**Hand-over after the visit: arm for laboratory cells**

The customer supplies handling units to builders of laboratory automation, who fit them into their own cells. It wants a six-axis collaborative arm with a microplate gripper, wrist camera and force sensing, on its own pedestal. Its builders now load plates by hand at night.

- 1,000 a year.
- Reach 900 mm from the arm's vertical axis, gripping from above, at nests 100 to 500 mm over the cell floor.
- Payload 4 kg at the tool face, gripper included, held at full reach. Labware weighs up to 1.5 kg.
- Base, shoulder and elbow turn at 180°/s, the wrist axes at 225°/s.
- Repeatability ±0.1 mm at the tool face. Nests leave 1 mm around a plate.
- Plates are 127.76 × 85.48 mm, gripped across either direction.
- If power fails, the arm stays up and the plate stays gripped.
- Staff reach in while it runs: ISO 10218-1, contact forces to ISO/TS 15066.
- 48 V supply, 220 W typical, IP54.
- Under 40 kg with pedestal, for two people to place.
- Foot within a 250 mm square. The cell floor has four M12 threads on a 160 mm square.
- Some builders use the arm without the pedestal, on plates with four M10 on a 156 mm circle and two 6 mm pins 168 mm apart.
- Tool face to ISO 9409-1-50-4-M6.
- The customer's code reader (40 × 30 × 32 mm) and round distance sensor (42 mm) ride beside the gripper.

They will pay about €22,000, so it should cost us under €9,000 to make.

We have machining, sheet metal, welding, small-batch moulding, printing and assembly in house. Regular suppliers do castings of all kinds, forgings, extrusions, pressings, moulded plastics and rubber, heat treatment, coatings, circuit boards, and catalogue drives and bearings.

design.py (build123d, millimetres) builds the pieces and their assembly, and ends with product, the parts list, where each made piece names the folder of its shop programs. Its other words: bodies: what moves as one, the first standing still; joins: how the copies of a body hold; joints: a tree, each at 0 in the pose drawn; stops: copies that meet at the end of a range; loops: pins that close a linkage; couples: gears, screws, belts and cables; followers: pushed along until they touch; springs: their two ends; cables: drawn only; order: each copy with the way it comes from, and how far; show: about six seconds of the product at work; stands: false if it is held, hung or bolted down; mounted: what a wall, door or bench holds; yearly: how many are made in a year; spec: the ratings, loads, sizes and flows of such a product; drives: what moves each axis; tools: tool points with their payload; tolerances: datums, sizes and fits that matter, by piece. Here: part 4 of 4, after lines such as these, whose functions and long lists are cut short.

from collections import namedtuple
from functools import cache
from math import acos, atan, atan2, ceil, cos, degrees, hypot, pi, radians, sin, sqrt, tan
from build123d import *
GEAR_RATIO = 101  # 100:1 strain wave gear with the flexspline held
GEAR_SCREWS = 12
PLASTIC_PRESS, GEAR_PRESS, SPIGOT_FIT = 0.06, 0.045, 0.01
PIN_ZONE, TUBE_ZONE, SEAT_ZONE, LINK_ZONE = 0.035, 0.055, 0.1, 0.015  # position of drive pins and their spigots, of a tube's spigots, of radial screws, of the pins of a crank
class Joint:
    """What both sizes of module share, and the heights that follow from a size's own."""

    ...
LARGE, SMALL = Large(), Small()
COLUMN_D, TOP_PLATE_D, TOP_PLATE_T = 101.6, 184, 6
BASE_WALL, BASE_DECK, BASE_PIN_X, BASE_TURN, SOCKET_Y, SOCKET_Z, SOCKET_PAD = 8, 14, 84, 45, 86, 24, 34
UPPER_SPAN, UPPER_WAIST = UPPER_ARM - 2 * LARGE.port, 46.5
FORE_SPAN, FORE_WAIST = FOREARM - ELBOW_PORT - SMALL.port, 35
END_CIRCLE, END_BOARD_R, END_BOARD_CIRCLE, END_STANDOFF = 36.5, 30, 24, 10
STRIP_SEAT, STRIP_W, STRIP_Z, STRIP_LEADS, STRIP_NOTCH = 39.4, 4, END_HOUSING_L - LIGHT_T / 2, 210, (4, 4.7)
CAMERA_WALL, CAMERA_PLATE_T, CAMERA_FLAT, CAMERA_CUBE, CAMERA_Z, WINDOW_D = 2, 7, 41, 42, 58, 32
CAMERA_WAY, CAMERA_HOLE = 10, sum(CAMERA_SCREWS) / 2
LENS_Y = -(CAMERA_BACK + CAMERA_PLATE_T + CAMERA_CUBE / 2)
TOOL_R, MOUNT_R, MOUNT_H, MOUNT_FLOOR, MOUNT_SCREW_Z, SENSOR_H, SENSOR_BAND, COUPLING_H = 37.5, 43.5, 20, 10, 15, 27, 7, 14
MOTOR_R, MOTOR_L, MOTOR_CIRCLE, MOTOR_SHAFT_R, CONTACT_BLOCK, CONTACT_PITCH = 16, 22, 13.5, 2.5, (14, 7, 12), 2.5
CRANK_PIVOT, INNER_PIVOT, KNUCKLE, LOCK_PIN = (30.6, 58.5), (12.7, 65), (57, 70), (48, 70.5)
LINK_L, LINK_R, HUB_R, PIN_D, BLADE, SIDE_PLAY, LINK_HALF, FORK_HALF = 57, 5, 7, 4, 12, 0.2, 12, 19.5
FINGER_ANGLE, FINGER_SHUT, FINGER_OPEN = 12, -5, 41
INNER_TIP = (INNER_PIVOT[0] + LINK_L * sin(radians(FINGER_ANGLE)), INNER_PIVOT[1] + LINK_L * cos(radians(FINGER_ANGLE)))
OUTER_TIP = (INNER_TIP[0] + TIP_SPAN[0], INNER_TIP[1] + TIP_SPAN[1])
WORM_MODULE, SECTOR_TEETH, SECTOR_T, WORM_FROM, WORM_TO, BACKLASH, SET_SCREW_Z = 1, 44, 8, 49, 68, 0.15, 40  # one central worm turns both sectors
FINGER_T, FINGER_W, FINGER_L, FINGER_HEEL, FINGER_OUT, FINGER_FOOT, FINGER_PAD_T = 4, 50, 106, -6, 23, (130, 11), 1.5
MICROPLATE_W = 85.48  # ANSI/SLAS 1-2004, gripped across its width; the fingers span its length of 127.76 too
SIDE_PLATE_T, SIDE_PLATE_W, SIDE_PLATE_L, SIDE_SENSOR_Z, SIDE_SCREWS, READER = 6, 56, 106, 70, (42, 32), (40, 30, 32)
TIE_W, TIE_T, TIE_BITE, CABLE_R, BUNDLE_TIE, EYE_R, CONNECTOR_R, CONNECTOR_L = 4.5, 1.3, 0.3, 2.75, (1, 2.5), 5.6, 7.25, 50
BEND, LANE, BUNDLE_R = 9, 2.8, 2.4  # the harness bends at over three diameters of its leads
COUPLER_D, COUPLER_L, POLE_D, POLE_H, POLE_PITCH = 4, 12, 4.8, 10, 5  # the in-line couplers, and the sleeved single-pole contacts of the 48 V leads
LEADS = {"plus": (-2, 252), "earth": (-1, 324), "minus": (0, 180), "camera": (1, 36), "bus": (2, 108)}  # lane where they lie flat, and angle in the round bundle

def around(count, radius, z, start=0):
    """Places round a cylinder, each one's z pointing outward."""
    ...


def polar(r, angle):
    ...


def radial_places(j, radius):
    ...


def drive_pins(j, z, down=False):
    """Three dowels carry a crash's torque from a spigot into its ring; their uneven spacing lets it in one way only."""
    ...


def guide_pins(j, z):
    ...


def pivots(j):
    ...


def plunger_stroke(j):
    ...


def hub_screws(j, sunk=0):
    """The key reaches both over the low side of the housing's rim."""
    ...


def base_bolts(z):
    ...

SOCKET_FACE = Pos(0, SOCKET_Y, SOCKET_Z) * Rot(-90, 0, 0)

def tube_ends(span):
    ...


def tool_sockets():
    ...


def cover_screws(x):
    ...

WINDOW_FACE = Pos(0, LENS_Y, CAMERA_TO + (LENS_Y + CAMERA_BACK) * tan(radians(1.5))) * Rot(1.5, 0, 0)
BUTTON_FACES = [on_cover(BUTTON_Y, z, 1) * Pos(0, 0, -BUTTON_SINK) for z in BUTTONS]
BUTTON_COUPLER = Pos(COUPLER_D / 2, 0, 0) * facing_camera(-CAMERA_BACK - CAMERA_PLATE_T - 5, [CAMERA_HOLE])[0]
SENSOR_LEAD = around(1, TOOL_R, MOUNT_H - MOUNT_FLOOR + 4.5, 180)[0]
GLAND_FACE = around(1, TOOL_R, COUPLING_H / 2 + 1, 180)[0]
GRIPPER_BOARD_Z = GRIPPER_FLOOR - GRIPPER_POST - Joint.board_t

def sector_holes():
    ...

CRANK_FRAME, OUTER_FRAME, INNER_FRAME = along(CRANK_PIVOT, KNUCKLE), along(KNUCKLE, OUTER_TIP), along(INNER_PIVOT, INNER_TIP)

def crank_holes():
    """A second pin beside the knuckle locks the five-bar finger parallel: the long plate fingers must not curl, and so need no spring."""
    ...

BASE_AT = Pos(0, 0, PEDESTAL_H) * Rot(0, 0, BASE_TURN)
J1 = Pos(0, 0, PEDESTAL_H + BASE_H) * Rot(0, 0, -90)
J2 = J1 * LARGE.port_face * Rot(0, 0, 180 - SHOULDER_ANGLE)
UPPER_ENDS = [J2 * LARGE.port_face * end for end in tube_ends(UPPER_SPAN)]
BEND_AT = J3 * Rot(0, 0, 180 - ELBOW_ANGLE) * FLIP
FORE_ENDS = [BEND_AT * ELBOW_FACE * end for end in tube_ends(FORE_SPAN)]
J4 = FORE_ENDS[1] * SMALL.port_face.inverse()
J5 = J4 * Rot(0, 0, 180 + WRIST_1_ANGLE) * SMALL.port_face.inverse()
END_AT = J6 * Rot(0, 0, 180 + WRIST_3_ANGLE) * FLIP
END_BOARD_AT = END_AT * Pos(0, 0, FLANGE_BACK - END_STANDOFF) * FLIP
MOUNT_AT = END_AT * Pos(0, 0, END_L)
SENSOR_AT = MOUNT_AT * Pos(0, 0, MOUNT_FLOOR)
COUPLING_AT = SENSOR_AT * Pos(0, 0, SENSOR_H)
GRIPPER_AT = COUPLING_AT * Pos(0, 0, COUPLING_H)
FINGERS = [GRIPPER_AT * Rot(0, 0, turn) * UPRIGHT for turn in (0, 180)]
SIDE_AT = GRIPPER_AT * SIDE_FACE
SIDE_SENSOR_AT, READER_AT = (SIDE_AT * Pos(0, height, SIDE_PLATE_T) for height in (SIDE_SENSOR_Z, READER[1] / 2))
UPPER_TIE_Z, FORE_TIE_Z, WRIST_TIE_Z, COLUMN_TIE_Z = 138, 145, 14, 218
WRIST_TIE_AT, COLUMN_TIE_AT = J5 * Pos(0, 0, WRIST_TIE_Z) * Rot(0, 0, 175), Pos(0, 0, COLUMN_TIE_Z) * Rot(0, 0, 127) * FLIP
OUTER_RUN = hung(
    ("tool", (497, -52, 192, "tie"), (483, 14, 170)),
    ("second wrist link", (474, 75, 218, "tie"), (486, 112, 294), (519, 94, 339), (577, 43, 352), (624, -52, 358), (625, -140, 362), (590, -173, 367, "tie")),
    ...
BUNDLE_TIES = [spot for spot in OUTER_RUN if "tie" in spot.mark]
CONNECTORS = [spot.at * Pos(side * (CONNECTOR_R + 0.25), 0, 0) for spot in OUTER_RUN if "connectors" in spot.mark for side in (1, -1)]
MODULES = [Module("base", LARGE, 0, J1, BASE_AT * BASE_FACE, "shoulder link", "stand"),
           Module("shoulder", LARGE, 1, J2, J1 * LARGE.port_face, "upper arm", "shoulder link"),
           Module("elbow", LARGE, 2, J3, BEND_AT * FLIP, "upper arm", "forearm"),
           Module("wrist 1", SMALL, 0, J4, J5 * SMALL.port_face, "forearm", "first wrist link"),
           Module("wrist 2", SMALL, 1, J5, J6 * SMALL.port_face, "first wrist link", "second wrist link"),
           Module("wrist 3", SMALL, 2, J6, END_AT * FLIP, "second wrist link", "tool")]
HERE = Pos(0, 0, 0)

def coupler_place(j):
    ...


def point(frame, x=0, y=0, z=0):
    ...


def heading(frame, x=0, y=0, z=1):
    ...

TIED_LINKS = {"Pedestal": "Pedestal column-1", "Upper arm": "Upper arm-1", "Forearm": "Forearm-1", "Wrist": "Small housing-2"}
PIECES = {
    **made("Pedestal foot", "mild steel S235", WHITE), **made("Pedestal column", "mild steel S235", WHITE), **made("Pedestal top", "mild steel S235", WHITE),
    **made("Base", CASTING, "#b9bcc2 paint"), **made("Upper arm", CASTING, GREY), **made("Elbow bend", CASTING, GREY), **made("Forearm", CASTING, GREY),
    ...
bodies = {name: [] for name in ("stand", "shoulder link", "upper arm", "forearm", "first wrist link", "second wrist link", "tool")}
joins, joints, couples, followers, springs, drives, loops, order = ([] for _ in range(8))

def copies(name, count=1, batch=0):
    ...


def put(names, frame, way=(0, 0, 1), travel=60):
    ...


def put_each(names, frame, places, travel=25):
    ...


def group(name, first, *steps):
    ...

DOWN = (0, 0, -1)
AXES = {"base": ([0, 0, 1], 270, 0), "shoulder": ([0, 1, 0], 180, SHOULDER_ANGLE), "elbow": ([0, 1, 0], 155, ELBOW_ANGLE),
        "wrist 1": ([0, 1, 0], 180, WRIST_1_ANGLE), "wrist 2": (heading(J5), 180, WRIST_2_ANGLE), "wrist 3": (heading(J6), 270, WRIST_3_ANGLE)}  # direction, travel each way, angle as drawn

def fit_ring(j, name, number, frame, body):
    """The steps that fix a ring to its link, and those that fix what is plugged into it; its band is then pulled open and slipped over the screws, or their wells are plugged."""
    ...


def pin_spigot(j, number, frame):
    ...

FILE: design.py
def build_module(m, index):
    """Lists one module's bodies, joins and motions, and gives the steps that build it aside."""
    j, big = m.size, m.size is LARGE
    own = lambda what: f"{j.name} {what}-{m.number + 1}"
    several = lambda what, count: copies(f"{j.name} {what}", count, m.number)
    shared = lambda what: f"{what}-{index + 1}"
    guides, catches, pivot_screws, set_screws = (copies(what, count, index) for what, count in (("Guide pin", 4), ("Catch pin", 2), ("Lever pivot screw", 2), ("Encoder set screw", 2)))
    coils, linings, bushes = several("brake spring", 4), several("brake lining", 2), several("cable bush", 2)
    cooling = [[shared("Heat bridge")], copies("Heat bridge screw", 2, index), [shared("Gap pad")]] * big
    (front_in, rear_in), (front_out, rear_out) = several("bearing inner ring", 2), several("bearing outer ring", 2)
    tiers = [several(f"{tier} standoff", 4) for tier in ("lower", "middle", "upper")]
    rotor, pickup, rod, lever, ring = (f"{m.name} {what}" for what in ("rotor", "pickup", "brake rod", "brake lever", "brake ring"))

    bodies[m.housed] += [*map(own, ("housing", "cap", "cap trim", "seam seal", "cross roller outer race", "flexspline", "bearing plate", "bearing wave washer", "grease seal", "stator",
                                    "brake disc", "wave washer", "preload plate", "solenoid", "drive board", "top plate", "tube bearing")),
                         rear_out, *map(shared, ("Output encoder", "Read head", "Solenoid nut", "Earth screw", "Camera cable coupler")), *linings, *sum(cooling, []),
                         *several("cap screw", 4), *several("gear screw", GEAR_SCREWS), *guides, *coils, *pivot_screws, *sum(tiers, []), *[shared("Cap disc")] * big]
    bodies[m.driven] += [*map(own, ("output flange", "centre tube", "pickup wheel", "circular spline", "cross roller inner race")), front_out, *bushes, *several("flange screw", 2 * j.screws)]
    bodies.update({rotor: [*map(own, ("motor shaft", "wave generator", "rotor", "tolerance ring", "ratchet", "circlip", "encoder disc")), *set_screws, front_in, rear_in],
                   pickup: [shared("Output encoder shaft"), shared("Pickup pinion")], rod: [own("solenoid rod")], lever: [own("brake lever")], ring: [own("sliding ring"), *catches]})
    shaft = own("motor shaft")
    joins.extend([a, b, "press"] for a, b in ((front_in, shaft), (rear_in, shaft), (own("wave generator"), shaft), (front_out, own("output flange")),
                                              (own("pickup wheel"), own("centre tube")), (own("tolerance ring"), shaft), (own("ratchet"), own("tolerance ring")),
                                              *[(pin, own("sliding ring")) for pin in catches], *[(bush, own("centre tube")) for bush in bushes],
                                              (shared("Pickup pinion"), shared("Output encoder shaft")), (own("tube bearing"), own("top plate"))))
    joins.extend([a, b, "glue"] for a, b in ((own("stator"), own("housing")), (own("rotor"), shaft), (own("seam seal"), own("housing")),
                                             (own("centre tube"), own("output flange")), (own("cap trim"), own("cap")), *[(shared("Cap disc"), own("cap")), (shared("Gap pad"), shared("Heat bridge"))] * big))
    joins.append([shared("Read head"), own("drive board"), "solder"])

    axis, travel, drawn = AXES[m.name]
    parent, child = (m.driven, m.housed) if index < 2 else (m.housed, m.driven)
    sense = round(Vector(axis).dot(Vector(heading(m.at)))) * (-1 if index < 2 else 1)
    inside = lambda name, kind, at, way=(0, 0, 1), **more: {"name": name, "type": kind, "on": m.housed, "moves": name, "at": point(m.at, *at), "axis": heading(m.at, *way), **more}
    joints.extend([{"name": m.name, "type": "hinge", "on": parent, "moves": child, "at": point(m.at, z=(j.spline_top + j.race_top) / 2), "axis": axis, "range": [-travel - drawn, travel - drawn]},
                   inside(rotor, "hinge", (0, 0, j.rear_bearing)), inside(pickup, "hinge", (0, j.pickup_y, j.deck)),
                   inside(rod, "slide", (0, j.solenoid_y, j.solenoid_z - j.solenoid_h), range=[0, plunger_stroke(j)]),
                   inside(lever, "hinge", (0, j.pivot_y, j.pivot_z), (-1, 0, 0), range=[0, degrees(j.brake_lift / j.pivot_y)]),
                   inside(ring, "slide", (0, 0, j.slider_top), range=[0, j.brake_lift])])
    couples.extend([{"follows": rotor, "drive": m.name, "ratio": sense * GEAR_RATIO, "between": [own("wave generator"), own("circular spline")], "unit": True},
                    {"follows": pickup, "drive": m.name, "ratio": -sense * j.wheel_teeth / j.pinion_teeth, "between": [shared("Pickup pinion"), own("pickup wheel")]}])
    followers.extend([{"joint": lever, "between": [own("brake lever"), own("solenoid rod")], "toward": 1}, {"joint": ring, "between": [own("sliding ring"), own("brake lever")], "toward": 1}])
    springs.extend({"copy": coil, "from": [m.housed, point(m.at * seat)], "to": [ring, point(m.at * seat, z=j.slider_z - j.disc_top)]} for coil, seat in zip(coils, guide_pins(j, j.disc_top)))
    drives.extend([{"joint": m.name, "by": [own("stator"), own("rotor")], "rated": 108 if big else 39, "peak": 157 if big else 54, "speed": 180 if big else 225, "brake": True},
                   {"joint": rod, "by": [own("solenoid"), own("solenoid rod")], "rated": min(j.pull_in, j.holding), "peak": max(j.pull_in, j.holding), "speed": 40}])  # the solenoid is only on or off

    on, under = (lambda names, travel=60: put(names, m.at, travel=travel)), (lambda names, travel=60: put(names, m.at, DOWN, travel))
    flange, cartridge, catch, brake, board, deck, cap = (f"{m.name} {what}" for what in ("flange", "cartridge", "catch", "brake", "board", "top plate", "cap"))
    return [group(flange, own("output flange"), pin_spigot(j, m.number, m.out), on(own("centre tube"), 30), on(bushes[0], 10), under(bushes[1], 10)),
            group(cartridge, [*map(own, ("flexspline", "cross roller outer race", "cross roller inner race", "circular spline", "wave generator"))], on(shaft), on([rear_in, rear_out], 90),
                  on(own("bearing wave washer"), 90), on(own("grease seal"), 90), on(own("bearing plate"), 90), on(own("rotor")),
                  under([front_in, front_out], 20)),
            group(catch, own("sliding ring"), on(catches, 15), on(guides, 20), under(coils, 15)),
            group(brake, own("brake disc"), on(linings[1], 10), on(own("wave washer"), 10), on(own("preload plate"), 10), on(f"@{catch}", 20),
                  on(own("brake lever"), 20), *put_each(pivot_screws, m.at, pivots(j), 20)),
            group(board, own("drive board"), under(shared("Read head"), 10)),
            group(deck, own("top plate"), on(own("tube bearing"), 10), under([own("solenoid"), own("solenoid rod")], 12), on(shared("Solenoid nut"), 10),
                  on([shared("Output encoder"), shared("Output encoder shaft")], 15), under(shared("Pickup pinion"), 40)),
            group(cap, own("cap"), under(own("cap trim")), *[on(shared("Cap disc"), 10)] * big),
            group(f"{m.name} module", own("housing"), under(own("stator"), 90), under(f"@{cartridge}", j.top), under(several("gear screw", GEAR_SCREWS), 80),
                  # The shaft's front end is still bare and stands on an anvil, so the ratchet is pressed on with no load on the bearings.
                  on(linings[0], 70), on(f"@{brake}", 70), on(tiers[0], 70), *map(on, cooling), on(own("tolerance ring")), on(own("ratchet")), on(own("circlip")),
                  # The flange then closes the gear; warmed to 80 C, it slides over the front bearing and grips it as it cools.
                  under(f"@{flange}", j.top), under(several("flange screw", 2 * j.screws), 40), under(own("seam seal"), 30),
                  on(own("encoder disc")), *put_each(set_screws, m.at, hub_screws(j), 8), on(f"@{board}"), on(own("pickup wheel")), on(tiers[1]), on(f"@{deck}"), on(tiers[2]))]


def close_module(m, index):
    """The cap goes on once the harness is threaded and plugged."""
    return [{"put": [f"Camera cable coupler-{index + 1}"], "in_place": "threaded"}, put(f"Earth screw-{index + 1}", m.at, travel=15),
            put(f"@{m.name} cap", m.at, travel=80), put(copies(f"{m.size.name} cap screw", 4, m.number), m.at, travel=40)]


LINK_FACES = ["Base-1", "Large housing-1", "Elbow bend-1", "Large housing-2", "Large housing-3", "Small housing-2", "Small housing-3", "End housing-1", "Elbow bend-1", "Small housing-1"]
joins += [[dowel, link, "press"] for dowel, link in zip(copies("Large ring dowel", 5) + copies("Small ring dowel", 5), LINK_FACES)]
for index, module in enumerate(MODULES):
    order += build_module(module, index)
seat, lock = zip(*[fit_ring(m.size, f"{m.size.name} link ring-{m.number + 1}", m.number, m.out, m.driven) for m in MODULES])
upper_seat, upper_lock = zip(*[fit_ring(LARGE, f"Large tube ring-{k + 1}", 3 + k, end, "upper arm") for k, end in enumerate(UPPER_ENDS)])
fore_seat, fore_lock = zip(*[fit_ring(SMALL, f"Small tube ring-{k + 1}", 3 + k, end, "forearm") for k, end in enumerate(FORE_ENDS)])

bodies["upper arm"] += ["Upper arm-1", "Upper arm cable tie-1", "Eye tie-1"]
bodies["forearm"] += ["Elbow bend-1", "Forearm-1", "Forearm cable tie-1", *copies("Tool cable connector", 2)]
bodies["first wrist link"].append("Wrist cable tie-1")
for spot, tie in zip(BUNDLE_TIES, copies("Bundle tie", len(BUNDLE_TIES))):
    bodies[spot.body].append(tie)
TOOL_COUNTS = {"Tool flange screw": 6, "End standoff": 2, "Board screw": 4, "Tool socket": 2, "Camera mount screw": 2, "Camera screw": 2, "Camera dowel": 4, "Cover screw": 4, "Teach button": 2, "Sensor mount screw": 4,
               "Tool dowel": 2, "Force sensor screw": 6, "Coupling screw": 4, "Gripper screw": 4, "Gripper standoff": 2, "Motor screw": 2, "Palm screw": 4, "Palm pad screw": 4, "Crank pin": 2,
               "Stub pin": 4, "Stop block": 2, "Gear cover": 2, "Cover pin": 4, "Side plate screw": 4, "Side plate nut": 4, "Side unit screw": 4}
every = lambda name: copies(name, TOOL_COUNTS.get(name, 1))
for name in (*TOOL_COUNTS, "End housing", "Light ring", "Tool flange", "End board", "Lamp strip", "Camera mount", "Camera cable bush", "Camera", "Camera cover", "Camera window", "Button lead coupler", "Sensor mount", "Force sensor",
             "Force sensor seal", "Force sensor boot", "Coupling", "Index pin", "Contact block", "Cable gland", "Gripper base", "Gripper board", "Gripper motor", "Worm bearing outer ring", "Palm bearing outer ring", "Palm", "Palm pad", "Side bracket", "Side plate",
             "Side sensor", "Side sensor collar", "Side sensor nose", "Code reader"):
    bodies["tool"] += every(name)
joins += [["Pedestal column-1", f"Pedestal {end}-1", "weld"] for end in ("foot", "top")]  # MAG fillets all round
joins += [[f"{where} cable tie-1", link, "tie"] for where, link in TIED_LINKS.items()]
joins += [["Camera window-1", "Camera cover-1", "glue"], ["Contact block-1", "Coupling-1", "glue"], ["Lamp strip-1", "End housing-1", "glue"], ["Light ring-1", "End housing-1", "glue"],
          ["Palm bearing inner ring-1", "Worm-1", "glue"], ["Camera cable bush-1", "Camera mount-1", "press"]]
joins += [[a, b, "press"] for a, b in (("Base pin-1", "Pedestal top-1"), ("Base pin-2", "Pedestal top-1"), ("Tool dowel-1", "Tool flange-1"), ("Tool dowel-2", "Force sensor-1"),
                                       ("Teach button-1", "Camera cover-1"), ("Teach button-2", "Camera cover-1"), ("Worm bearing inner ring-1", "Worm-1"),
                                       ("Worm bearing outer ring-1", "Gripper base-1"), ("Palm bearing outer ring-1", "Palm-1"), ("Index pin-1", "Coupling-1"),
                                       *zip(every("Camera dowel"), ["End housing-1"] * 2 + ["Camera mount-1"] * 2), *[(pin, "Palm-1") for pin in every("Cover pin")])]

# The worm locks itself; turned forward it shuts both fingers.
ON_PLATE = 90 - degrees(acos((MICROPLATE_W / 2 + FINGER_PAD_T + FINGER_T - FINGER_OUT - INNER_PIVOT[0]) / LINK_L))
GRIP_OPEN, GRIP_PLATE, GRIP_SHUT = (SECTOR_TEETH * (FINGER_ANGLE - angle) for angle in (FINGER_OPEN, ON_PLATE, FINGER_SHUT))
bodies["worm"] = ["Worm-1", "Gripper motor shaft-1", "Worm set screw-1", "Worm bearing inner ring-1", "Palm bearing inner ring-1"]
joints.append({"name": "grip", "type": "hinge", "on": "tool", "moves": "worm", "at": point(GRIPPER_AT, z=CRANK_PIVOT[1]), "axis": heading(GRIPPER_AT), "range": [GRIP_OPEN, GRIP_SHUT]})
drives.append({"joint": "grip", "by": ["Gripper motor-1", "Gripper motor shaft-1"], "rated": 0.45, "peak": 1.4, "speed": 3600})
finger_groups, crank_steps, finger_steps = [], [], []
for k, (side, frame) in enumerate(zip(("right", "left"), FINGERS)):
    sector = f"{side.title()} worm sector-1"
    crank, outer, inner, tip, finger, pad, sector_pin, crank_pin = (f"{what}-{k + 1}" for what in (
        "Crank", "Outer link", "Inner link", "Fingertip", "Plate finger", "Finger pad", "Sector pin", "Crank pin"))
    link_pins, stubs, screws = copies("Link pin", 4, k), copies("Stub pin", 2, k), copies("Finger screw", 2, k)
    long_bushes, cheek_bushes = copies("Long pivot bush", 6, k), copies("Short pivot bush", 2, k)
    hub_bushes, tip_bushes = long_bushes[:2], long_bushes[2:]
    from_both_sides = lambda bushes: [put(bushes[::2], frame, travel=15), put(bushes[1::2], frame, DOWN, 15)]
    bodies.update({f"{side} crank": [sector, crank, outer, sector_pin, *link_pins[:3], *hub_bushes], f"{side} inner link": [inner, link_pins[3], *cheek_bushes],
                   f"{side} finger": [tip, finger, pad, *screws, *tip_bushes]})
    opening = heading(frame, *DOWN)
    joints += [{"name": f"{side} {what}", "type": "hinge", "on": on, "moves": f"{side} {what}", "at": point(frame, *at), "axis": opening}
               for what, on, at in (("crank", "tool", CRANK_PIVOT), ("inner link", "tool", INNER_PIVOT), ("finger", f"{side} crank", OUTER_TIP))]
    loops.append({"between": [f"{side} finger", f"{side} inner link"], "at": point(frame, *INNER_TIP), "axis": opening})
    couples.append({"follows": f"{side} crank", "drive": "grip", "ratio": -1 / SECTOR_TEETH, "between": [sector, "Worm-1"]})
    joins += [[a, b, "press"] for a, b in ((sector_pin, crank), (sector_pin, sector), (crank_pin, "Palm-1"), (link_pins[3], inner), *[(pin, outer) for pin in link_pins[:3]],
                                           *[(pin, crank) for pin in link_pins[:2]], *[(pin, "Palm-1") for pin in stubs])] + [[pad, finger, "glue"]]
    joins += [[bush, seat, "press"] for bushes, seat in ((hub_bushes, crank), (hub_bushes, sector), (cheek_bushes, inner), (tip_bushes, tip)) for bush in bushes]
    finger_groups += [group(f"{side} crank", crank, put(sector, frame * CRANK_FRAME, (-1, 0, 0), 30), *from_both_sides(hub_bushes), put(sector_pin, frame, travel=15),
                            put(outer, frame * OUTER_FRAME, (1, 0, 0), 25), put(link_pins[:2], frame, travel=30)),
                      group(f"{side} inner link", inner, *from_both_sides(cheek_bushes)), group(f"{side} fingertip", tip, *from_both_sides(tip_bushes))]
    stop_pin, cover_pin = copies("Cover pin", 2, k)
    under_the_stop = [[far * v for v in heading(frame, *way)] for way, far in (((1, 0, 0), 3), ((0, -1, 0), 3.2), ((1, 0, 0), 45))]
    crank_steps += [put(f"Stop block-{k + 1}", frame, (1, 0, 0), 25), put(stop_pin, frame, travel=35), {"put": [f"@{side} crank"], "path": under_the_stop}, put(crank_pin, frame, travel=35),
                    put(f"Gear cover-{k + 1}", frame, (1, 0, 0), 20), put(cover_pin, frame, travel=35)]
    finger_steps += [put(f"@{side} inner link", frame * INNER_FRAME, (1, 0, 0), 45), put(stubs[0], frame, travel=20), put(stubs[1], frame, DOWN, 20), put(f"@{side} fingertip", frame, (0, 1, 0), 25),
                     put(link_pins[2:], frame, travel=30), put(finger, frame, (0, 1, 0), 20), put(screws, frame, (0, 1, 0), 15), put(pad, frame, (-1, 0, 0), 10)]

order += [
    group("pedestal", "Pedestal foot-1", put("Pedestal column-1", HERE), put("Pedestal top-1", HERE)),
    {"put": ["@pedestal"]}, put(copies("Base pin", 2), HERE), put("Base-1", HERE), put(copies("Base bolt", 4), HERE, travel=90),
    *[{"put": [nut], "path": [[0, 0, -20], [120 * v for v in heading(BASE_AT * place, 1, 0, 0)]]} for nut, place in zip(copies("Base nut", 4), base_bolts(0))],
    put("Base socket-1", BASE_AT * SOCKET_FACE, travel=25),
    *seat[0], put("@base module", J1), *lock[0],
    *seat[1], put("@shoulder module", J2), *lock[1],
    group("upper tube", "Upper arm-1", *[pin_spigot(LARGE, 3 + k, end) for k, end in enumerate(UPPER_ENDS)]),
    *upper_seat[0], put("@upper tube", UPPER_ENDS[0]), *upper_lock[0],
    group("elbow", "@elbow module", *upper_seat[1]), put("@elbow", UPPER_ENDS[0]), *upper_lock[1],
    group("bend", "Elbow bend-1", *seat[2]), put("@bend", BEND_AT), *lock[2],
    group("fore tube", "Forearm-1", *[pin_spigot(SMALL, 3 + k, end) for k, end in enumerate(FORE_ENDS)]),
    *fore_seat[0], put("@fore tube", FORE_ENDS[0]), *fore_lock[0],
    group("wrist 1", "@wrist 1 module", *fore_seat[1]), put("@wrist 1", FORE_ENDS[0]), *fore_lock[1],
    group("wrist 2", "@wrist 2 module", *seat[3]), put("@wrist 2", J4, DOWN), *lock[3],
    group("wrist 3", "@wrist 3 module", *seat[4]), put("@wrist 3", J5, DOWN), *lock[4],
    group("tool flange", "Tool flange-1", put(every("End standoff"), END_BOARD_AT), put("End board-1", END_BOARD_AT), put(every("Board screw")[:2], END_BOARD_AT)),
    group("camera", "Camera mount-1", put("Camera cable bush-1", END_AT, (0, -1, 0)), put(every("Camera dowel")[2:], END_AT, (0, -1, 0)),
          put("Camera-1", END_AT, (0, -1, 0)), put(every("Camera screw"), END_AT, (0, 1, 0))),
    group("camera cover", "Camera cover-1", put("Camera window-1", END_AT * WINDOW_FACE), *put_each(every("Teach button"), END_AT, BUTTON_FACES)),
    group("end housing", "End housing-1", *seat[5], *put_each(every("Tool socket"), END_AT, tool_sockets()), put("Lamp strip-1", END_AT), put("Light ring-1", END_AT)),
    put("@end housing", END_AT), *lock[5],
    # The harness is threaded into the open end housing, and the leads of camera and buttons out through its side.
    *[step for index, m in enumerate(MODULES) for step in close_module(m, index)],
    # The flange is held before the housing while its board is plugged and earthed; the leads then coil in behind it.
    put("@tool flange", END_AT), put(every("Tool flange screw"), END_AT),
    put("Tool dowel-1", END_AT), put("Sensor mount-1", END_AT), put(every("Sensor mount screw"), END_AT), put(["Force sensor-1", "Force sensor seal-1", "Force sensor boot-1"], END_AT),
    *put_each(every("Force sensor screw"), MOUNT_AT, around(6, MOUNT_R, MOUNT_SCREW_Z, 39), 15),
    put(every("Camera dowel")[:2], END_AT, (0, -1, 0)),
    # The two leads' plugs pass the mount's bush: one goes into the camera's back, the other joins the tail of the cover's buttons.
    put("@camera", END_AT, (0, -1, 0)), put(every("Camera mount screw"), END_AT, (0, -1, 0)), {"put": ["Button lead coupler-1"], "in_place": "threaded"}, put("@camera cover", END_AT, (0, -1, 0)),
    *put_each(every("Cover screw"), END_AT, cover_screws(0), 12),
    put("Tool dowel-2", END_AT), put("Coupling-1", END_AT), put(every("Coupling screw"), END_AT), put("Index pin-1", END_AT),
    put("Contact block-1", END_AT), put("Cable gland-1", COUPLING_AT * GLAND_FACE, travel=15),
    *finger_groups,
    # The worm is pressed in before the motor, while an anvil reaches its bearing's inner ring through the motor's pilot hole.
    group("gripper", "Gripper base-1", put(["Worm bearing inner ring-1", "Worm bearing outer ring-1"], END_AT), put("Worm-1", END_AT),
          put(["Gripper motor-1", "Gripper motor shaft-1"], END_AT, DOWN), put(every("Motor screw"), END_AT), put("Worm set screw-1", END_AT, (0, 1, 0), 8), put("Palm-1", END_AT), put(every("Palm screw"), END_AT, DOWN),
          put(["Palm bearing inner ring-1", "Palm bearing outer ring-1"], END_AT), put("Palm pad-1", END_AT), put(every("Palm pad screw"), END_AT),
          put(every("Gripper standoff"), END_AT, DOWN), put("Gripper board-1", END_AT, DOWN), put(every("Board screw")[2:], END_AT, DOWN), *crank_steps, *finger_steps),
    put("@gripper", END_AT), put("Side bracket-1", END_AT, (1, 0, 0), 110), put(every("Gripper screw"), END_AT),
    group("side sensors", "Side plate-1", put(["Side sensor-1", "Side sensor collar-1", "Side sensor nose-1"], SIDE_AT), put("Code reader-1", SIDE_AT), put(every("Side unit screw"), SIDE_AT, DOWN)),
    put("@side sensors", SIDE_AT), put(every("Side plate screw"), SIDE_AT), put(every("Side plate nut"), SIDE_AT, DOWN, 8),
    {"put": copies("Tool cable connector", 2), "in_place": "threaded"}, *[{"put": [f"{where} cable tie-1"], "in_place": "tied"} for where in TIED_LINKS],
    {"put": [*copies("Bundle tie", len(BUNDLE_TIES)), "Eye tie-1"], "in_place": "tied"}]


# ---- Cables
def stop(body, frame, at, way):
    return [body, point(frame, *at), heading(frame, *way)]


def backward(way):
    return [[body, at, [-v for v in direction]] for body, at, direction in way[::-1]]


UP, OUT, IN = (0, 0, 1), (1, 0, 0), (-1, 0, 0)


def lane(lead):
    return LEADS[lead][0] * LANE


def in_bundle(lead):
    """In the centre tubes the five leads lie in a round bundle of 7.6, which leaves them room to twist."""
    return polar(BUNDLE_R, LEADS[lead][1])


def down_the_tube(m, lead):
    return [stop(m.housed, m.at, (*in_bundle(lead), m.size.deck - 1), DOWN), stop(m.driven, m.out, (*in_bundle(lead), m.size.ring_h), DOWN)]


def tube_way(m, lead, plug, pin):
    """From a plug of the drive board over the top plate and down the centre tube."""
    j, (x, y), (a, b) = m.size, m.size.plugs[f"tube {plug}"], in_bundle(lead)
    across = Vector(a - x, b - y - pin).normalized()
    arch = [Vector(x, y + pin, j.deck + BEND - 1) + across * BEND, Vector(a, b, j.deck + BEND - 1) - across * BEND]
    return [stop(m.housed, m.at, (x, y + pin, z), UP) for z in (j.drive_board_z + j.board_t, j.deck - 1)] + [stop(m.housed, m.at, at, across) for at in arch] + down_the_tube(m, lead)

def up_from_the_port(m, lead, top):
    j, (a, b) = m.size, in_bundle(lead)
    return [stop(m.housed, m.at, (j.riser_x + BEND, b, j.cross - a), IN), *[stop(m.housed, m.at, (j.riser_x, y, z), UP) for y, z in ((b, j.cross - a + BEND), (lane(lead), top))]]


def over_to_plug(m, start, plug, pin=0):
    j, (x, y) = m.size, m.size.plugs[plug]
    board = j.drive_board_z + j.board_t
    return [stop(m.housed, m.at, ((x + start[0]) / 2, (y + pin + start[1]) / 2, board + 10 + BEND), (x - start[0], y + pin - start[1], 0)),
            *[stop(m.housed, m.at, (x, y + pin, board + z), DOWN) for z in (10, 0)]]


def port_way(m, lead, plug, pin):
    """From the side port up beside the drive board to one of its plugs."""
    return up_from_the_port(m, lead, m.size.drive_board_z + m.size.board_t + 10) + over_to_plug(m, (m.size.riser_x, lane(lead)), f"port {plug}", pin)


def coupler_to_tube(m):
    return [stop(m.housed, m.at * coupler_place(m.size), (0, 0, 0), DOWN)] + down_the_tube(m, "camera")


def port_to_coupler(m):
    return up_from_the_port(m, "camera", m.size.deck - 1) + [stop(m.housed, m.at * coupler_place(m.size), (0, 0, z), DOWN) for z in (m.size.riser_x - 2 * BEND - 3, COUPLER_L)]


def to_the_earth_screw(m, start):
    """From an upright run at start, over the top plate, to a ring lug under the screw's head."""
    j = m.size
    across = (Vector(j.earth_point) - Vector(start)).normalized()
    return [stop(m.housed, m.at, Vector(*start, j.deck + BEND - 1) + across * BEND, across), stop(m.housed, m.at, Vector(*j.earth_point, j.deck + 1.5) - across * 2, across - Vector(0, 0, 0.6))]


def earth_to_tube(m):
    return backward(to_the_earth_screw(m, in_bundle("earth"))) + down_the_tube(m, "earth")


def port_to_earth(m):
    return up_from_the_port(m, "earth", m.size.deck - 1) + to_the_earth_screw(m, (m.size.riser_x, lane("earth")))


def from_the_socket(lead):
    return [stop("stand", BASE_AT, (lane(lead), y, SOCKET_Z), (0, -1, 0)) for y in (SOCKET_Y - 12, 25)] + [stop("stand", MODULES[0].out, (*in_bundle(lead), LARGE.hub_z - 2), UP)]


def through_the_bend(lead):
    a, b = in_bundle(lead)
    return [stop("forearm", BEND_AT, (a, -b, 12), UP), stop("forearm", FORE_ENDS[0], (a, -b, 0), UP)]


END_PLUGS = {"power": (-13, -19), "bus": (0, -24), "socket 1": (17, -13), "socket 2": (17, 13), "buttons": (-7, 6), "lamp": polar(23, -STRIP_LEADS)}
GRIPPER_PLUGS = {"contacts": (0, 0), "motor": (20.5, 0), "halls": polar(21.5, 57)}


SERVICE_LOOPS = {"plus": (15, 21), "minus": (12, 21), "earth": (21, 21), "bus": (18, 21), "socket 1": (25, 19), "socket 2": (27, 19), "buttons": (24, 15), "lamp": (28, 15)}  # radius, height


def service_loop(lead, at, core=0):
    """Half a turn over the end board on the way to a place on it: slack for plugging it with the flange 50 off its seat."""
    (r, z), last = SERVICE_LOOPS[lead], degrees(atan2(at[1], at[0]))
    return [stop("tool", END_BOARD_AT * Rot(0, 0, last + ahead), (r, 0, z + core), (0, -1, 0)) for ahead in (270, 180, 90)]


def to_the_end_board(lead, plug, pin=0, core=0):
    x, y = END_PLUGS[plug]
    return service_loop(lead, (x, y), core) + [stop("tool", END_BOARD_AT, (x + pin + core, y, Joint.board_t + z), DOWN) for z in (POLE_H, 0)]


def cable(d, finish, way):
    return {"d": d, "finish": finish, "through": way}


def outer_cable(side, start):
    """One cable of the outer pair, in two lengths: from the tool to its connector, and on to the floor."""
    lengths = [start]
    for body, at, mark in OUTER_RUN:
        if "connectors" in mark:
            plug, socket = (stop(body, CONNECTORS[side < 0], (0, 0, end * CONNECTOR_L / 2), UP) for end in (-1, 1))
            lengths[-1].append(plug)
            lengths.append([socket])
        else:
            lengths[-1] += [stop(body, at, (side * CABLE_R, 0, end * BUNDLE_TIE[1] / 2), UP) for end in ((-1, 1) if "tie" in mark else (0,))]
    return [cable(2 * CABLE_R, "black rubber", way) for way in lengths]


def harness(lead, tube, port, end):
    """Seven runs from the base socket to the end module, each unplugged under a cap.

    The leads pass a wrist's 9.6 bush one by one with their ends on: the bus plug (7.5 over its corners), the earth lug (6), the camera's plug (4), and last the two 48 V contacts (4.8)."""
    base, shoulder, elbow, *wrists = MODULES
    return [from_the_socket(lead) + backward(tube(base)), backward(tube(shoulder) + port(base)), backward(port(shoulder)) + port(elbow),
            tube(elbow) + through_the_bend(lead) + port(wrists[0]),
            tube(wrists[0]) + port(wrists[1]), tube(wrists[1]) + port(wrists[2]), tube(wrists[2]) + [stop("tool", wrists[2].out, (*in_bundle(lead), -5), DOWN)] + end]


# Supply: the control box, which is left out, feeds fused 48 V, 25 A peak, the SAFE line and earth to the base socket. It keeps the sum of the motors' currents under those 25 A. A 100 W converter in it makes the 24 V of camera, force sensor and gripper from the same 48 V.
# Its capacitors and its chopper, which holds the rail under 54 V, lie on the arm's side of its contactor and so take the braking energy in a stop too.
# The stop button has the drives ramp down (category 1). Half a second later, whatever they do, its safety relay opens SAFE, the contactor and the tool's 24 V.
#   48 V      red and black leads of 2.5 mm2, plugged in and out at each drive board, ending on the end board; a surge diode on each board;
#             each lead has its own round 35 A contact, a socket on plus and a pin on minus, so that they can't be swapped
#   SAFE      48 V, 0.4 A (1 A while a brake pulls in) by a core of the green cable; it alone feeds the gate drivers and the brakes, so without it no motor has torque and every brake drops
#   earth     green-yellow leads of 2.5 mm2 from the socket, whose shell earths the base, by each module's earth screw to a screw of the end board
#   camera    24 V, 0.13 A and data from the control box by the blue cable, with a coupler under each cap
#   motors    three-phase bridge of the module's own drive board, 20 A peak (large) or 9 A (small), by three yellow leads of 1.5 or 0.75 mm2 and a 30 A plug; 35 V of back EMF at full speed
#   brakes    48 V, 0.7 A from SAFE for 50 ms, one joint after the other, then 12 V, 0.2 A from the drive board's converter on SAFE; by the white two-core lead
#   encoders  3.3 V, 50 mA from the drive board, which carries the rotor's read head; a grey four-core lead to the output encoder
#   24 V      1.5 A from the end board to the lamp strip and, through a resettable fuse each, to both tool sockets; the teach buttons are inputs of that board
#   sensors   the first socket's eight-core lead takes 24 V and RS-485 to the code reader, and from there 24 V and the analogue input to the side sensor
#   tool      force sensor and gripper take 24 V, 1.5 A and RS-485 from the control box by the two outer cables; the gripper board reads its motor's Hall sensors
#             and holds the motor to its rated torque by a safety-rated limit; it chops the supply, so that even the 3.9 A of the stalled motor would draw no more than those 1.5 A through the contacts
cables = []
for lead, finish, plug, pin in (("plus", "red plastic", "power", -POLE_PITCH / 2), ("minus", "black plastic", "power", POLE_PITCH / 2), ("bus", "green plastic", "bus", 0)):
    cables += [cable(LANE, finish, run) for run in harness(lead, lambda m: tube_way(m, lead, plug, pin), lambda m: port_way(m, lead, plug, pin), to_the_end_board(lead, plug, pin))]
TO_THE_CAMERA = [stop("tool", END_AT, at, way) for at, way in (((-2, -22, CAMERA_HOLE), (0, -1, 0)), ((-2, -56, CAMERA_HOLE), (0, -1, 0)), ((0, LENS_Y, CAMERA_Z), UP))]
cables += [cable(2.6, "blue plastic", run) for run in harness("camera", coupler_to_tube, port_to_coupler, TO_THE_CAMERA)]
GREEN_YELLOW = "#b4c424 plastic"
TO_THE_EARTH_LUG = service_loop("earth", (END_BOARD_CIRCLE, 0)) + [stop("tool", END_BOARD_AT, (END_BOARD_CIRCLE, 0, Joint.board_t + z), DOWN) for z in (POLE_H, 1.3)]
cables += [cable(LANE, GREEN_YELLOW, run) for run in harness("earth", earth_to_tube, port_to_earth, TO_THE_EARTH_LUG)]
for m in MODULES:
    j = m.size
    at = lambda spot, way: stop(m.housed, m.at, spot, way)
    board = j.drive_board_z + j.board_t
    for phase in (-1, 0, 1):
        x, y = j.riser_x - 1, j.lead_y + 2.3 * phase
        lead = [at((sqrt((j.stator_r - 2.6) ** 2 - y**2), y, j.stack_top + 2.5), OUT), at((x, y, j.stack_top + 2.5 + BEND), UP), at((x, y, board + 10), UP)]
        cables.append(cable(2.2 if j is LARGE else 1.7, "yellow plastic", lead + over_to_plug(m, (x, y), "motor", j.motor_pitch * phase)))
    cables += [cable(1.4, "white plastic", [at((-j.solenoid_r, j.solenoid_y, j.top_plate_z - 2), IN), at((*j.plugs["brake"], board), DOWN)]),
               cable(1.4, "grey plastic", [at((-8, j.pickup_y, j.deck + 6), IN), at((j.plugs["pickup"][0], j.pickup_y + 3, j.deck - 2), DOWN), at((*j.plugs["pickup"], board), DOWN)])]
for name, socket in zip(("socket 1", "socket 2"), tool_sockets()):
    cables.append(cable(1.6, "grey plastic", [stop("tool", END_AT * socket, (0, 0, z), DOWN) for z in (-8, -12)] + to_the_end_board(name, name)))
cables.append(cable(2, "grey plastic", [stop("tool", END_AT * BUTTON_COUPLER, (0, 0, z), DOWN) for z in (0, -27)] + to_the_end_board("buttons", "buttons")))
for core, finish in ((-0.6, "white plastic"), (0.6, "black plastic")):
    for side, button in zip((-1, 1), BUTTON_FACES):
        tail = [stop("tool", END_AT * BUTTON_COUPLER, (x + core, 0.6 * side, z), way) for (x, z), way in (((-16, 34), IN), ((-24, 26), DOWN), ((-8, 20), OUT), ((0, COUPLER_L), DOWN))]
        cables.append(cable(0.9, finish, [stop("tool", END_AT * button, (3 * core, 0, -10), DOWN)] + tail))
    round_the_board = (((STRIP_SEAT, STRIP_Z - 0.7), IN), ((33, STRIP_Z - 0.7), IN), ((29.5, 37), DOWN), ((31, 33), DOWN), ((31, 29), DOWN))
    cables.append(cable(0.9, finish, [stop("tool", END_AT * Rot(0, 0, STRIP_LEADS), (r, core, z), way) for (r, z), way in round_the_board] + to_the_end_board("lamp", "lamp", core=core)))
READER_LEAD = [stop("tool", END_AT * tool_sockets()[0], (0, 0, 8), UP), stop("tool", END_AT, (52, 52, 45), (0.5, 0, 1)), stop("tool", GRIPPER_AT, (88, 40, 0), (0.5, -0.3, 1)),
               stop("tool", READER_AT, (READER[0] / 2, 0, READER[2] / 2), IN)]
cables += [cable(3.5, "black rubber", READER_LEAD), cable(3, "black rubber", [stop("tool", SIDE_AT, (0, y, SIDE_PLATE_T + 8), (0, 1, 0)) for y in (READER[1], SIDE_SENSOR_Z - 21)])]
for plug, finish in (("motor", "yellow plastic"), ("halls", "grey plastic")):
    outward = Vector(GRIPPER_PLUGS[plug]).normalized()
    down = [stop("tool", GRIPPER_AT, (*GRIPPER_PLUGS[plug], z), DOWN) for z in (12, GRIPPER_BOARD_Z + Joint.board_t)]
    cables.append(cable(1.6, finish, [stop("tool", GRIPPER_AT, outward * MOTOR_R + Vector(0, 0, 18), outward), *down]))
# The outer cables hang free between the four ties on the links: 760 from the tool to the wrist, where wrists 2 and 3, both at their ends, take 700;
# 500 across wrist 1, which takes 460; and 850 across base and shoulder, where the base takes 790.
cables += outer_cable(-1, [stop("tool", COUPLING_AT * GLAND_FACE, (0, 0, z), UP) for z in (CONTACT_BLOCK[0] / 2 - TOOL_R, 6)])
cables += outer_cable(1, [stop("tool", SENSOR_AT * SENSOR_LEAD, (0, 0, z), UP) for z in (0, 11)])
# The pedestal's own earth wire runs from a nut of the base down the column.
cables.append(cable(3, GREEN_YELLOW, [stop("stand", BASE_AT * base_bolts(-TOP_PLATE_T - 4)[0], (0, 8, 0), (0, 1, -0.3)), stop("stand", HERE, (-69, 36, 410), DOWN),
                                      *[stop("stand", COLUMN_TIE_AT, (*polar(COLUMN_D / 2 + 1.5, -8), z), UP) for z in (-20, COLUMN_TIE_Z - 45)]]))


def register(j, size, radius, zone, pin_z, screw_r, seat, ends=(HERE,)):
    """What a ring's bore or a spigot is held to, so that drive pins and radial screws go in with it; seat is the (r, z) of the face that the two meet on."""
    between = Rot(0, 0, 90 / j.screws)
    skins = [point(end * between, radius, 0, j.ring_h / 2) for end in ends]
    features = [{"at": skin, "size": size, "position": zone} for skin in skins]
    features += [{"at": point(end * p), "position": PIN_ZONE} for end in ends for p in drive_pins(j, pin_z)]
    features += [{"at": point(end * p), "position": SEAT_ZONE} for end in ends for p in radial_places(j, screw_r)]
    return {"datums": [point(between, seat[0], 0, seat[1]), skins[0]], "features": features}


def pinned(groups):
    return {"features": [{"at": point(p, z=-1), "position": LINK_ZONE} for holes in groups for p in holes.places]}


tolerances = {"Crank": pinned(crank_holes()), "Right worm sector": pinned(sector_holes()), "Left worm sector": pinned(sector_holes())}
for j, tube, span in ((LARGE, "Upper arm", UPPER_SPAN), (SMALL, "Forearm", FORE_SPAN)):
    floor, spigot_r, inside = (j.ring_bore - 2, j.lip), j.ring_bore - SPIGOT_FIT, (j.lip + 2, j.ring_bore - 2)
    tolerances |= {f"{j.name} {kind} ring": register(j, "H6", j.ring_bore, PIN_ZONE, 0, j.ring_bore + j.well_land / 2, floor) for kind in ("link", "tube")}
    tolerances[f"{j.name} output flange"] = register(j, "js6", spigot_r, PIN_ZONE, *inside, floor)
    tolerances[tube] = register(j, "js6", spigot_r, TUBE_ZONE, *inside, (j.ring_circle, j.ring_h), tube_ends(span))

product = {
    "name": "Six-axis collaborative arm with microplate gripper",
    "yearly": 1000,
    "pieces": PIECES,
    "bodies": bodies,
    "joins": joins,
    "joints": joints,
    "stops": [{"joint": "grip", "at": GRIP_OPEN, "between": ["Right worm sector-1", "Stop block-1"]}],
    "loops": loops,
    "couples": couples,
    "followers": followers,
    "springs": springs,
    "drives": drives,
    "tools": [{"on": "Tool flange-1", "at": point(MOUNT_AT), "payload_kg": 4}],
    "tolerances": tolerances,
    "cables": cables,
    "order": order,
    "show": [{"move": {"base": -25, "shoulder": 14, "elbow": 6, "wrist 1": -20, "wrist 3": 35, "grip": GRIP_OPEN}, "seconds": 1.5},
             {"move": {"grip": GRIP_PLATE}, "seconds": 0.6},
             {"move": {"shoulder": -12, "elbow": -8, "wrist 1": 20}, "seconds": 1},
             {"move": {"base": 60, "shoulder": -20, "elbow": 15, "wrist 1": 5, "wrist 2": 25, "wrist 3": -60}, "seconds": 1.5},
             {"move": {"base": 85, "shoulder": 12, "elbow": 10, "wrist 1": -22, "wrist 2": 0}, "seconds": 1},
             {"move": {"grip": GRIP_OPEN}, "seconds": 0.5},
             {"move": {"base": 0, "shoulder": 0, "elbow": 0, "wrist 1": 0, "wrist 3": 0, "grip": 0}, "seconds": 1.5}],
    "stands": False,
    "mounted": ["Pedestal foot-1"],
    "spec": {"grams": 22600 + 1800 + 9000, "volts": 48, "watts": 220, "ip": 54, "mates": [["Tool flange-1", "PCD 50"], ["Base-1", "PCD 156"]]},
}
